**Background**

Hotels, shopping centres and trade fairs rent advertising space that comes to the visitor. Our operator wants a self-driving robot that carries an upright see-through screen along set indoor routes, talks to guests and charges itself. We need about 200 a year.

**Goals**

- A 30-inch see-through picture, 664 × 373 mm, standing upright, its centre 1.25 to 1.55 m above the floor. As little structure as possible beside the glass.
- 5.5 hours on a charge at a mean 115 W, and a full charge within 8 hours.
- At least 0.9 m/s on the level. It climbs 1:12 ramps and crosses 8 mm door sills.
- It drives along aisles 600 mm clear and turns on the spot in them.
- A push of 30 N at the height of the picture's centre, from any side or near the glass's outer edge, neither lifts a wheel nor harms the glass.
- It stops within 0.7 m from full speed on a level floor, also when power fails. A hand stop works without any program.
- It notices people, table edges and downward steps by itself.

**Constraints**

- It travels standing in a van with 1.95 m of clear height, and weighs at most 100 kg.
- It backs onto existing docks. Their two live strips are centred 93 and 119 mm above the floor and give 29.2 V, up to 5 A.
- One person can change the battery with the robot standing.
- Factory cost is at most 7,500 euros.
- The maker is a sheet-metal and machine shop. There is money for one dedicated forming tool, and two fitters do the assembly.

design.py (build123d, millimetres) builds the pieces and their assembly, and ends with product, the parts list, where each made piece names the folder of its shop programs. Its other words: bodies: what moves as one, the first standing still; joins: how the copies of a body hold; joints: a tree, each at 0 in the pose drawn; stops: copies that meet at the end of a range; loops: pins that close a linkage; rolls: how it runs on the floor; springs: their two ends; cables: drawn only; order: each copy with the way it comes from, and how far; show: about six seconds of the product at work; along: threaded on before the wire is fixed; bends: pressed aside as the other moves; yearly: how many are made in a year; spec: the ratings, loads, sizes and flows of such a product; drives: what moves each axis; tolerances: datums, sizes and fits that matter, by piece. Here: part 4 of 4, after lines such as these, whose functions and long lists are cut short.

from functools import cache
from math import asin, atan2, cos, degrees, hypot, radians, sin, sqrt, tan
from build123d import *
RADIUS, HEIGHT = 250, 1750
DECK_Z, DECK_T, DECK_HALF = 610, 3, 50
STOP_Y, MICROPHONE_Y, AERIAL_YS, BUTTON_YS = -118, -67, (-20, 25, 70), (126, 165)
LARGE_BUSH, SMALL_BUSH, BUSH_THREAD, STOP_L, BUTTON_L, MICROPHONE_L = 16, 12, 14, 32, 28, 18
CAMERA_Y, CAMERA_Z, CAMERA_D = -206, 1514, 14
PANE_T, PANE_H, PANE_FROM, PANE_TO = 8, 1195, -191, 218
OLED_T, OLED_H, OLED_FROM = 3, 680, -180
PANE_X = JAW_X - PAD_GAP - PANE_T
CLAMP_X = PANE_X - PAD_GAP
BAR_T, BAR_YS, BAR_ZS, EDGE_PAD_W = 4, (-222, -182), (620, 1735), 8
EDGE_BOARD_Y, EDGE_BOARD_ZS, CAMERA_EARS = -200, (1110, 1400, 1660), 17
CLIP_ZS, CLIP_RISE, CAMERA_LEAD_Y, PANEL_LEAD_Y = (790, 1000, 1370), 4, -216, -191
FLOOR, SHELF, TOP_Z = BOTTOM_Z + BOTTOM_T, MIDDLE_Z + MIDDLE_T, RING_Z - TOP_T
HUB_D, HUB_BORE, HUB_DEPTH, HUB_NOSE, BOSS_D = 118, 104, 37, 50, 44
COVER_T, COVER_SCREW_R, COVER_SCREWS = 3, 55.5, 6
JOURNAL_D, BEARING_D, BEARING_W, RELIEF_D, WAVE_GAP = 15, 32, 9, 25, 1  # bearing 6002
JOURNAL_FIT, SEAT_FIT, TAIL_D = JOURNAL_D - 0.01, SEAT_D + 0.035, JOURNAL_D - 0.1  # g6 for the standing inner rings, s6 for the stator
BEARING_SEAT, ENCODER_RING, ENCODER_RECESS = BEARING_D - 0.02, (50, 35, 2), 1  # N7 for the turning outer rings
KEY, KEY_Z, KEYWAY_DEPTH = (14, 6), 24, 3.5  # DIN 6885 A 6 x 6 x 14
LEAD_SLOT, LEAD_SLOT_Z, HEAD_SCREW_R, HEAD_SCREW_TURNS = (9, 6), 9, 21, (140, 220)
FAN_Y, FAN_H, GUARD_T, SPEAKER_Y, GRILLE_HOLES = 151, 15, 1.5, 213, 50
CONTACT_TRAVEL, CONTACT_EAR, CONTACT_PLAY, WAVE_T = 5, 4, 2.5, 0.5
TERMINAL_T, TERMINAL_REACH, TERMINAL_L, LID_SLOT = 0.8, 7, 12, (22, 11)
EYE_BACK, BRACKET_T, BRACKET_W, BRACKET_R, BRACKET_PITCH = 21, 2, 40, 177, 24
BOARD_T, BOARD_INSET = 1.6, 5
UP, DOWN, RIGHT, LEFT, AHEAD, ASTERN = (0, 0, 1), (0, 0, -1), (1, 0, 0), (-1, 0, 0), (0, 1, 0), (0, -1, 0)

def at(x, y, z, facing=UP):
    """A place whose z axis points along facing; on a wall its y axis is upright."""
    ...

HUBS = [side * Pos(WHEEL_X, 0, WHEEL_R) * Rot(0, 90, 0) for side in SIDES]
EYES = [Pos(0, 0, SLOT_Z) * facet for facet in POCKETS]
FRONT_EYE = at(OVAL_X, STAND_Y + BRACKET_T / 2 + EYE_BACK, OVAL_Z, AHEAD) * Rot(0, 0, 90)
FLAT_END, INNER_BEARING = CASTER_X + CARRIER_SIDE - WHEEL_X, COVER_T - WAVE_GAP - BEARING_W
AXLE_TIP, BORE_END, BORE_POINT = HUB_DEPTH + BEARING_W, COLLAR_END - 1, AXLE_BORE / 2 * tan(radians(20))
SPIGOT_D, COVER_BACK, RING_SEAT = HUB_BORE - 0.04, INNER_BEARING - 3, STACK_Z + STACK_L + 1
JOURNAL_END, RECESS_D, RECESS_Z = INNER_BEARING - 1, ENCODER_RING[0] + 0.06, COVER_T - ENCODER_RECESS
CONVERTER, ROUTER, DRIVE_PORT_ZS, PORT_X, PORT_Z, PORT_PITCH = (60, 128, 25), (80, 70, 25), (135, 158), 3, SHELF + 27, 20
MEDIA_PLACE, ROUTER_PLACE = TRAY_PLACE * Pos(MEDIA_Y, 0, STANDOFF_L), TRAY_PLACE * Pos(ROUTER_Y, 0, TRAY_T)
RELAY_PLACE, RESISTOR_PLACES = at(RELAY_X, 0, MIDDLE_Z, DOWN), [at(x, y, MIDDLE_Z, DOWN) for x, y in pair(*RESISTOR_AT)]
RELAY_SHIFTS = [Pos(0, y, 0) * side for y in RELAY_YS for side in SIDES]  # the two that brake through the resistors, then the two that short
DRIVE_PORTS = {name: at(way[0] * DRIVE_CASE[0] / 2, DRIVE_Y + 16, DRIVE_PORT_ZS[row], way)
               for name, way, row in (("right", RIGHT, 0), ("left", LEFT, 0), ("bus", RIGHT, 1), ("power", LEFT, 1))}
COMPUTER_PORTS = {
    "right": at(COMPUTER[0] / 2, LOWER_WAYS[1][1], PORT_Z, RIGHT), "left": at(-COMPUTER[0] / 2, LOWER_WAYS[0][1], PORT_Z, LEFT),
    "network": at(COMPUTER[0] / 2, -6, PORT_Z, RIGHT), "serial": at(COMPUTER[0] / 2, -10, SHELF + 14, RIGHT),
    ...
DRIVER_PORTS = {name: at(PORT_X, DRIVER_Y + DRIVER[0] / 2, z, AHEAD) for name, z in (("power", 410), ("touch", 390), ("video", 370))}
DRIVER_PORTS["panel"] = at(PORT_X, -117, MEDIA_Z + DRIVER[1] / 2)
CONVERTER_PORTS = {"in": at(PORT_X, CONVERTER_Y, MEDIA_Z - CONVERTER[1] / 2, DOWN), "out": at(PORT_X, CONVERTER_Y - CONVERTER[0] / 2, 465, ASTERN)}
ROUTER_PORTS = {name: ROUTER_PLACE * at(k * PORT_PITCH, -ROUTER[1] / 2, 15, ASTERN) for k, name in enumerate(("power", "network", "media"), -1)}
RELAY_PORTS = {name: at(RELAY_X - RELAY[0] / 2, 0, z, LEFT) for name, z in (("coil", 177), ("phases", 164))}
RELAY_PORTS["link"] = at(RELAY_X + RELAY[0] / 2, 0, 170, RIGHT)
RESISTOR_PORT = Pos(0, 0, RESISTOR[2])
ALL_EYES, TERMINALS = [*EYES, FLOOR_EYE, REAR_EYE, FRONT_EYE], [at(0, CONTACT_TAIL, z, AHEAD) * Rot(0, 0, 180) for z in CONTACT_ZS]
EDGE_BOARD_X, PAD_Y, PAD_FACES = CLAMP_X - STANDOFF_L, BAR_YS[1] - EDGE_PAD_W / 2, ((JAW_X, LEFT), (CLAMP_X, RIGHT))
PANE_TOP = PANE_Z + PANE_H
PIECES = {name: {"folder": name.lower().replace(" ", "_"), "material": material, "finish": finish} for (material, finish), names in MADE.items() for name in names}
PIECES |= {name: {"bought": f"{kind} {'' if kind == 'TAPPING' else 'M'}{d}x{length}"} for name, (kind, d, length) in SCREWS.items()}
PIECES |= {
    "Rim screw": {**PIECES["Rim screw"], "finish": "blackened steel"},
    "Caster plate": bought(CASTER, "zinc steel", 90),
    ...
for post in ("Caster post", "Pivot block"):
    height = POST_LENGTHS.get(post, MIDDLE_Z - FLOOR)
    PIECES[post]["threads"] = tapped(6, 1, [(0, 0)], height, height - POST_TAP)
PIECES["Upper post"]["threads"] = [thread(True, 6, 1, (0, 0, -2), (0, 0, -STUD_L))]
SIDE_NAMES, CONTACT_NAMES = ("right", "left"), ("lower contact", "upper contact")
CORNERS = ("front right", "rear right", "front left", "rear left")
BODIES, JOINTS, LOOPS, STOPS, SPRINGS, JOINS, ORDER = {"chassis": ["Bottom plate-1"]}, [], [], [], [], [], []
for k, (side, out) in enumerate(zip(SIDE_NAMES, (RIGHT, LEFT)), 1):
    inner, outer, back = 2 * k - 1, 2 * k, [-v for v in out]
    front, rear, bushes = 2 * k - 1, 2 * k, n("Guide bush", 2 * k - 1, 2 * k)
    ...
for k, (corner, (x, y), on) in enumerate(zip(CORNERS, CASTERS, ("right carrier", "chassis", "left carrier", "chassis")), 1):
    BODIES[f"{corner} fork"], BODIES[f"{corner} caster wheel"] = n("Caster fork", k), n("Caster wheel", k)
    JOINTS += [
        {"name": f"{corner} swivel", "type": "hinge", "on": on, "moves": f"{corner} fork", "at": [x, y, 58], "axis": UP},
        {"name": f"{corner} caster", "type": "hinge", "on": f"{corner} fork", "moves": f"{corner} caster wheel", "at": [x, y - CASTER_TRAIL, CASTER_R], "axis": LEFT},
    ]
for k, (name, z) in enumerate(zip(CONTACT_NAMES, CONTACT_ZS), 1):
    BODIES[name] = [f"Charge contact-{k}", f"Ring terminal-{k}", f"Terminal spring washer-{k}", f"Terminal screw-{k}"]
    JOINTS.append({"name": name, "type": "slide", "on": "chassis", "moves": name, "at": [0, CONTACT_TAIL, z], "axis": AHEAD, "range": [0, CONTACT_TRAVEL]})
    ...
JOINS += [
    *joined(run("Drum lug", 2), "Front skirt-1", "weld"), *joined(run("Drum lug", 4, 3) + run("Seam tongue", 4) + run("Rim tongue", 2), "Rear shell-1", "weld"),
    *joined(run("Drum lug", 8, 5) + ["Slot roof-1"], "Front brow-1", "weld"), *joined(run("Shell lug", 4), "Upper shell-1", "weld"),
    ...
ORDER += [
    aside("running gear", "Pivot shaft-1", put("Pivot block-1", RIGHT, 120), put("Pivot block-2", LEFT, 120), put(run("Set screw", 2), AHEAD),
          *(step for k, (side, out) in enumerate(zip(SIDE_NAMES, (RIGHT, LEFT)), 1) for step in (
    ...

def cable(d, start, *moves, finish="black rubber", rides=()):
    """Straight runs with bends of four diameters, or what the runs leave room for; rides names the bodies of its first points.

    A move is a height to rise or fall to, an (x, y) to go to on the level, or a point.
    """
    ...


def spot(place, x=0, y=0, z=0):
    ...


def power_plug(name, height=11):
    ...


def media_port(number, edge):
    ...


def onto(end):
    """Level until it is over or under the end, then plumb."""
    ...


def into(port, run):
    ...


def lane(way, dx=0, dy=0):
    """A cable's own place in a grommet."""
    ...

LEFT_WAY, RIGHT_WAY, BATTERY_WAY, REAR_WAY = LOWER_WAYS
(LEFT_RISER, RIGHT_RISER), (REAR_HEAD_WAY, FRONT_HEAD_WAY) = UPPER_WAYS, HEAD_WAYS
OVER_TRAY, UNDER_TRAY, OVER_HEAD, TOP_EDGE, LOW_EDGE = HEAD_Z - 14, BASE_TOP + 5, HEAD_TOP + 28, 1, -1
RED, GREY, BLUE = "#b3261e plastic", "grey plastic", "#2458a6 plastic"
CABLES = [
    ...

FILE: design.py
    cable(4, *into(FRONT_EYE * at(28, 0, -EYE_BACK, DOWN), 26)[::-1], 355, lane(LEFT_RISER, -1, 0), 275,
          (*spot(COMPUTER_PORTS["front"], z=26)[:2], 253), *into(COMPUTER_PORTS["front"], 26)),
    # Router: 12 V and Ethernet. Media board: 12 V, Ethernet, speaker, HDMI, touch
    cable(3, power_plug("router"), 236, (*lane(RIGHT_RISER, 8, 3), 258), 338, *onto(spot(ROUTER_PORTS["power"])), finish=RED),
    cable(5, *into(COMPUTER_PORTS["network"], 26)[::-1], 250, (*lane(RIGHT_RISER, -6, 5), 272), 330, *onto(spot(ROUTER_PORTS["network"])), finish=BLUE),
    cable(5, spot(ROUTER_PORTS["media"]), 335, (50, 10), *onto(media_port(3, LOW_EDGE)), finish=BLUE),
    cable(4, power_plug("media"), 240, (*lane(RIGHT_RISER, -5, -6), 262), 322, *onto(media_port(4, LOW_EDGE)), finish=RED),
    cable(3, (10, SPEAKER_Y, FLOOR + 30), 145, (20, 128), lane(RIGHT_WAY, 8, 116), lane(RIGHT_WAY, 8, 4), 255, lane(RIGHT_RISER, 2, 9), 316, *onto(media_port(5, LOW_EDGE))),
    cable(5, *into(DRIVER_PORTS["video"], 58)[::-1], UNDER_TRAY, *onto(media_port(1, LOW_EDGE))),
    cable(4, *into(DRIVER_PORTS["touch"], 78)[::-1], UNDER_TRAY, *onto(media_port(2, LOW_EDGE))),
    # Display: through the converter to its driver, and the panel's lead and the camera's up the column
    cable(5, power_plug("display"), 238, (*lane(LEFT_RISER, -2, -8), 264), 320, lane(LEFT_RISER, 42, -8), *onto(spot(CONVERTER_PORTS["in"])), finish=RED),
    cable(5, *into(CONVERTER_PORTS["out"], 47)[::-1], *into(DRIVER_PORTS["power"], 48), finish=RED),
    cable(5, spot(DRIVER_PORTS["panel"]), 485, (*lane(REAR_HEAD_WAY, -6, -5), OVER_TRAY + 2), OVER_HEAD,
          (CLAMP_X - BAR_T - CLIP_RISE, PANEL_LEAD_Y), CLIP_ZS[1] + 30, (EDGE_BOARD_X - BOARD_T - 2.5, PANEL_LEAD_Y, 1070), EDGE_BOARD_ZS[0] - 15, finish=GREY),
    cable(4, (CLAMP_X + CLIP_RISE, CAMERA_LEAD_Y, CAMERA_Z - CAMERA_EARS - 4), OVER_HEAD, lane(REAR_HEAD_WAY, 4, -7), OVER_TRAY - 4, *onto(media_port(1, TOP_EDGE))),
    # Deck: microphone, stop button, power switch, reset button, aerials
    cable(2.5, (0, MICROPHONE_Y, DECK_Z - MICROPHONE_L), OVER_HEAD, lane(REAR_HEAD_WAY, 4, 8), OVER_TRAY + 2, *onto(media_port(2, TOP_EDGE))),
    cable(3, (0, STOP_Y, DECK_Z - STOP_L), OVER_HEAD + 10, (*lane(REAR_HEAD_WAY, -6, 7), OVER_HEAD - 13), 338, lane(LEFT_RISER, 6), 268,
          *onto(power_plug("stop", 7)), finish="yellow plastic"),
    cable(3, (0, BUTTON_YS[1], DECK_Z - BUTTON_L), OVER_HEAD + 7, lane(FRONT_HEAD_WAY, -6, 7), 346, lane(LEFT_RISER, 0, 8), 276, *onto(power_plug("switch", 7))),
    cable(3, (0, BUTTON_YS[0], DECK_Z - BUTTON_L), OVER_HEAD + 10, (*lane(FRONT_HEAD_WAY, -1, 9), OVER_HEAD - 13), 332, lane(LEFT_RISER, 7, 7), 256,
          *onto(power_plug("reset", 7))),
    *(cable(2.5, (0, y, DECK_Z - BUSH_THREAD), OVER_HEAD + 8 * k, lane(FRONT_HEAD_WAY, 6 * k, 3 * k - 5), OVER_TRAY + 3 * k, (38, 40),
            *onto(spot(ROUTER_PLACE, k * PORT_PITCH, ROUTER[1] / 2, 15))) for k, y in enumerate(AERIAL_YS, -1)),
    # Flexible leads from the edge board to the panel
    *(cable(0.3, (EDGE_BOARD_X - 1, EDGE_BOARD_Y + 13, z), (EDGE_BOARD_X - 1, OLED_FROM + 1), (PANE_X - OLED_T, OLED_FROM + 1), finish="copper")
      for z in range(EDGE_BOARD_ZS[1] - 225, EDGE_BOARD_ZS[2], 150)),
    # Dock contacts
    *(cable(3, *into(terminal * Pos(TERMINAL_REACH, 0, TERMINAL_L), 15)[::-1], 160 - 10 * s, lane(REAR_WAY, 0, 5 * s), 240, *onto(spot(Pos(power_plug("dock")), -2 * s)),
            finish=finish, rides=[name]) for name, terminal, s, finish in zip(CONTACT_NAMES, TERMINALS, (1, -1), ("black rubber", RED))),
]
# On each side: the motor's lead, its phase and encoder wires inside the hub, the coils of both brake relays, the phases from the drive by way of
# both relays to the resistor, and the depth camera's lead
for k, (side, s, hub, eye, way) in enumerate(zip(SIDE_NAMES, (1, -1), HUBS, EYES, (RIGHT_WAY, LEFT_WAY))):
    carrier, inboard = [f"{side} carrier"], lane(way, -7 * s)
    first, second = ({name: shift * port for name, port in RELAY_PORTS.items()} for shift in RELAY_SHIFTS[k::2])
    encoder_wire = [(0, 1.5), (15, 1.5), (15, 15), (-HEAD_SCREW_R, 15), (-HEAD_SCREW_R, 6)]
    CABLES += [
        cable(6, spot(hub), (92 * s, 0), 116, (112 * s, 28, DRIVE_PORT_ZS[0]), *into(DRIVE_PORTS[side], 48), rides=carrier * 2),
        cable(2, spot(hub, 0, -1), *(spot(hub, r, -1, LEAD_SLOT_Z + 1) for r in (0, 28)), finish=RED, rides=carrier * 4),
        cable(1.2, spot(hub, *encoder_wire[0]), *(spot(hub, *p, LEAD_SLOT_Z - 1) for p in encoder_wire), finish=GREY, rides=carrier * 10),
        cable(2.5, power_plug(f"{side} brake", 7), 262, lane(way, 4 * s, -10), 177, *into(first["coil"], 15), finish=GREY),
        cable(2.5, power_plug(f"{side} brake", 7), 266, lane(way, -2 * s, -10), 177, *into(second["coil"], 15), finish=GREY),
        cable(4, *into(second["phases"], 22)[::-1], *into(DRIVE_PORTS[side] * Pos(0, 3), 63), finish=RED),
        cable(4, *into(second["link"], 22)[::-1], *into(first["link"], 22), finish=RED),
        cable(4, *into(first["phases"], 20)[::-1], (146 * s, -34, 152), *into(RESISTOR_PLACES[k] * RESISTOR_PORT, 26), finish=RED),
        cable(4, *into(eye * at(-28 * s, 0, -EYE_BACK, DOWN), 26)[::-1], lane(way, 0, 90), lane(way, 0, 36), inboard, PORT_Z, spot(COMPUTER_PORTS[side])),
    ]

product = {
    "name": "Mobile transparent-screen advertising robot",
    "yearly": 200,
    "pieces": PIECES,
    "bodies": BODIES,
    "joins": JOINS,
    "joints": JOINTS,
    "loops": LOOPS,
    "stops": STOPS,
    "bends": [[f"Rocker spring-{k}", f"Wheel carrier-{k}"] for k in (1, 2)],
    "springs": SPRINGS,
    "drives": [{"joint": f"{side} wheel", "by": [f"Motor stator-{k}", f"Motor rotor-{k}"], "rated": 5, "peak": 13, "speed": 820, "brake": False}
               for k, side in enumerate(SIDE_NAMES, 1)],
    "rolls": {"along": AHEAD, "wheels": [*([f"{side} wheel", f"Tyre-{k}"] for k, side in enumerate(SIDE_NAMES, 1)),
                                         *([f"{corner} caster", f"Caster wheel-{k}"] for k, corner in enumerate(CORNERS, 1))]},
    # Rails. Battery, 25.6 V (29.2 V on charge): 30 A fuse, then the main relay, which the power switch closes; 2 x 4 mm2 lead on XT60 plugs.
    # Drive, 25.6 V, 12.5 A rated, 30 A peak: through the drive relay, to the servo drive, on XT60 plugs. The relay closes only once a resistor has
    # charged the drive to four fifths, and the control board reads the voltage behind it, so that a welded contact shows.
    # Display, 25.6 V, 2.7 A, on a slow 4 A fuse: to the converter, which gives the display driver a steady 24 V; the driver feeds the panel's edge board.
    # Three step-down converters draw 2.9 A and share a slow 5 A fuse in a holder; charging their capacitors takes a twentieth of what melts it.
    # Computer, 12 V, 3.2 A from a 5 A converter: 24 W of its own, and 12.5 W at 5 V from its USB ports for the scanner and the five depth cameras.
    # Media, 12 V, 1 A: to the media board. Auxiliary, 12 V, 1.1 A: to router, fan and control board, which makes 5 V, 0.1 A and 3.3 V, 0.05 A.
    # Charge, 29.2 V, 5 A: dock contacts or socket, each through a pair of diodes, then a 10 A fuse. The control board reads both: it stops when the
    # contacts meet, and blocks driving while a plug is in. On the dock it switches off display, media board, light
    # and navigation computer, with the scanner and depth cameras on its USB ports, and 4 A reach the battery. It starts the computer again when that is full.
    # Each hub motor, with its Hall sensors and encoder: one channel of the servo drive, by a 6 mm lead through the hollow axle; it brakes electrically.
    # The drive starts and brakes at 0.5 m/s2, and makes a quick stop with 5 N m, 0.6 s from 1 m/s: from 7 N m the rear casters would lift.
    # Peak torque is for sills. A wheel that stalls against something stops the robot.
    # Brake relays, 25.6 V, 0.04 A each, two a side. They and the drive's enable input have power only while the drive relay is closed and the drive
    # reports ready. Whatever takes that away, the first relay brakes the motor through its resistor at once, with 4.8 N m and 11 A at most, in 0.5 m
    # from 1 m/s. The second hangs on a capacitor for 0.8 to 1.6 s more, then shorts the phases, which holds the robot to 0.2 m/s on a 1:12 ramp.
    # The drive gives no torque for 0.3 s after it is enabled, by when both relays have opened.
    # Stop button: drops a latching circuit that only the reset button closes again. That drops drive relay and brake relays at once.
    # No program takes part in it. The drive's quick-stop input answers to the control board.
    # Servo drive: CAN from the control board. Navigation computer: its RS-232 port. Gyroscope: its second serial port. LED strip: its MOSFET.
    # Router: the three aerials, and Ethernet to navigation computer and media board.
    # Media board: HDMI and touch to the display driver; camera, microphone and speaker on its own ports.
    "cables": CABLES,
    "order": ORDER,
    "show": [
        {"light": True, "seconds": 0.5},
        {"move": {"roll": 700}, "seconds": 2.2},
        {"move": {f"{corner} swivel": 180 for corner in CORNERS}, "seconds": 0.6},
        {"move": {"roll": 0}, "seconds": 2.4},
        {"move": {name: CONTACT_TRAVEL for name in CONTACT_NAMES}, "seconds": 0.4},
    ],
    "tolerances": {
        "Wheel hub": {"general": "ISO 2768-mK", "datums": [[HUB_D / 2 - 1, 0, 0], [HUB_BORE / 2, 0, 2]], "features": [
            {"at": [HUB_BORE / 2, 0, 2], "size": "H7"}, {"at": [BEARING_SEAT / 2, 0, AXLE_TIP - 3], "size": "JS7", "position": 0.03, "ra": 0.8},
            {"at": [RELIEF_D / 2 + 2, 0, AXLE_TIP], "place": 0.05}]},
        "Hub cover": {"general": "ISO 2768-mK", "datums": [[HUB_D / 2 - 1, 0, 0], [SPIGOT_D / 2, 0, 1]], "features": [
            {"at": [SPIGOT_D / 2, 0, 1], "size": "h7"}, {"at": [BEARING_SEAT / 2, 0, -2], "size": "JS7", "position": 0.03, "ra": 0.8},
            {"at": [RECESS_D / 2, 0, RECESS_Z + 0.3], "size": "H8", "position": 0.05}, {"at": [RELIEF_D / 2 + 2, 0, INNER_BEARING], "place": 0.05}]},
        "Axle": {"general": "ISO 2768-mK", "datums": [[0, JOURNAL_D / 2 + 1, COVER_T], [0, JOURNAL_FIT / 2, -2]], "features": [
            {"at": [0, JOURNAL_FIT / 2, -2], "size": "js6", "ra": 0.8}, {"at": [0, JOURNAL_FIT / 2, AXLE_TIP - 4], "size": "js6", "position": 0.02, "ra": 0.8},
            {"at": [0, SEAT_FIT / 2, KEY_Z], "size": "js6", "position": 0.03}, {"at": [0, JOURNAL_D / 2 + 0.6, HUB_DEPTH], "place": 0.05}]},
    },
    "spec": {"size": [2 * RADIUS, 2 * RADIUS, HEIGHT], "grams": 80000, "volts": 25.6, "watts": 115, "run_hours": 5.5,
             "loads": [{"on": "Glass pane-1", "newtons": 30, "way": LEFT, "at": [PANE_X + PANE_T, PANE_TO - 50, PANE_TOP - OLED_H / 2]}]},
}
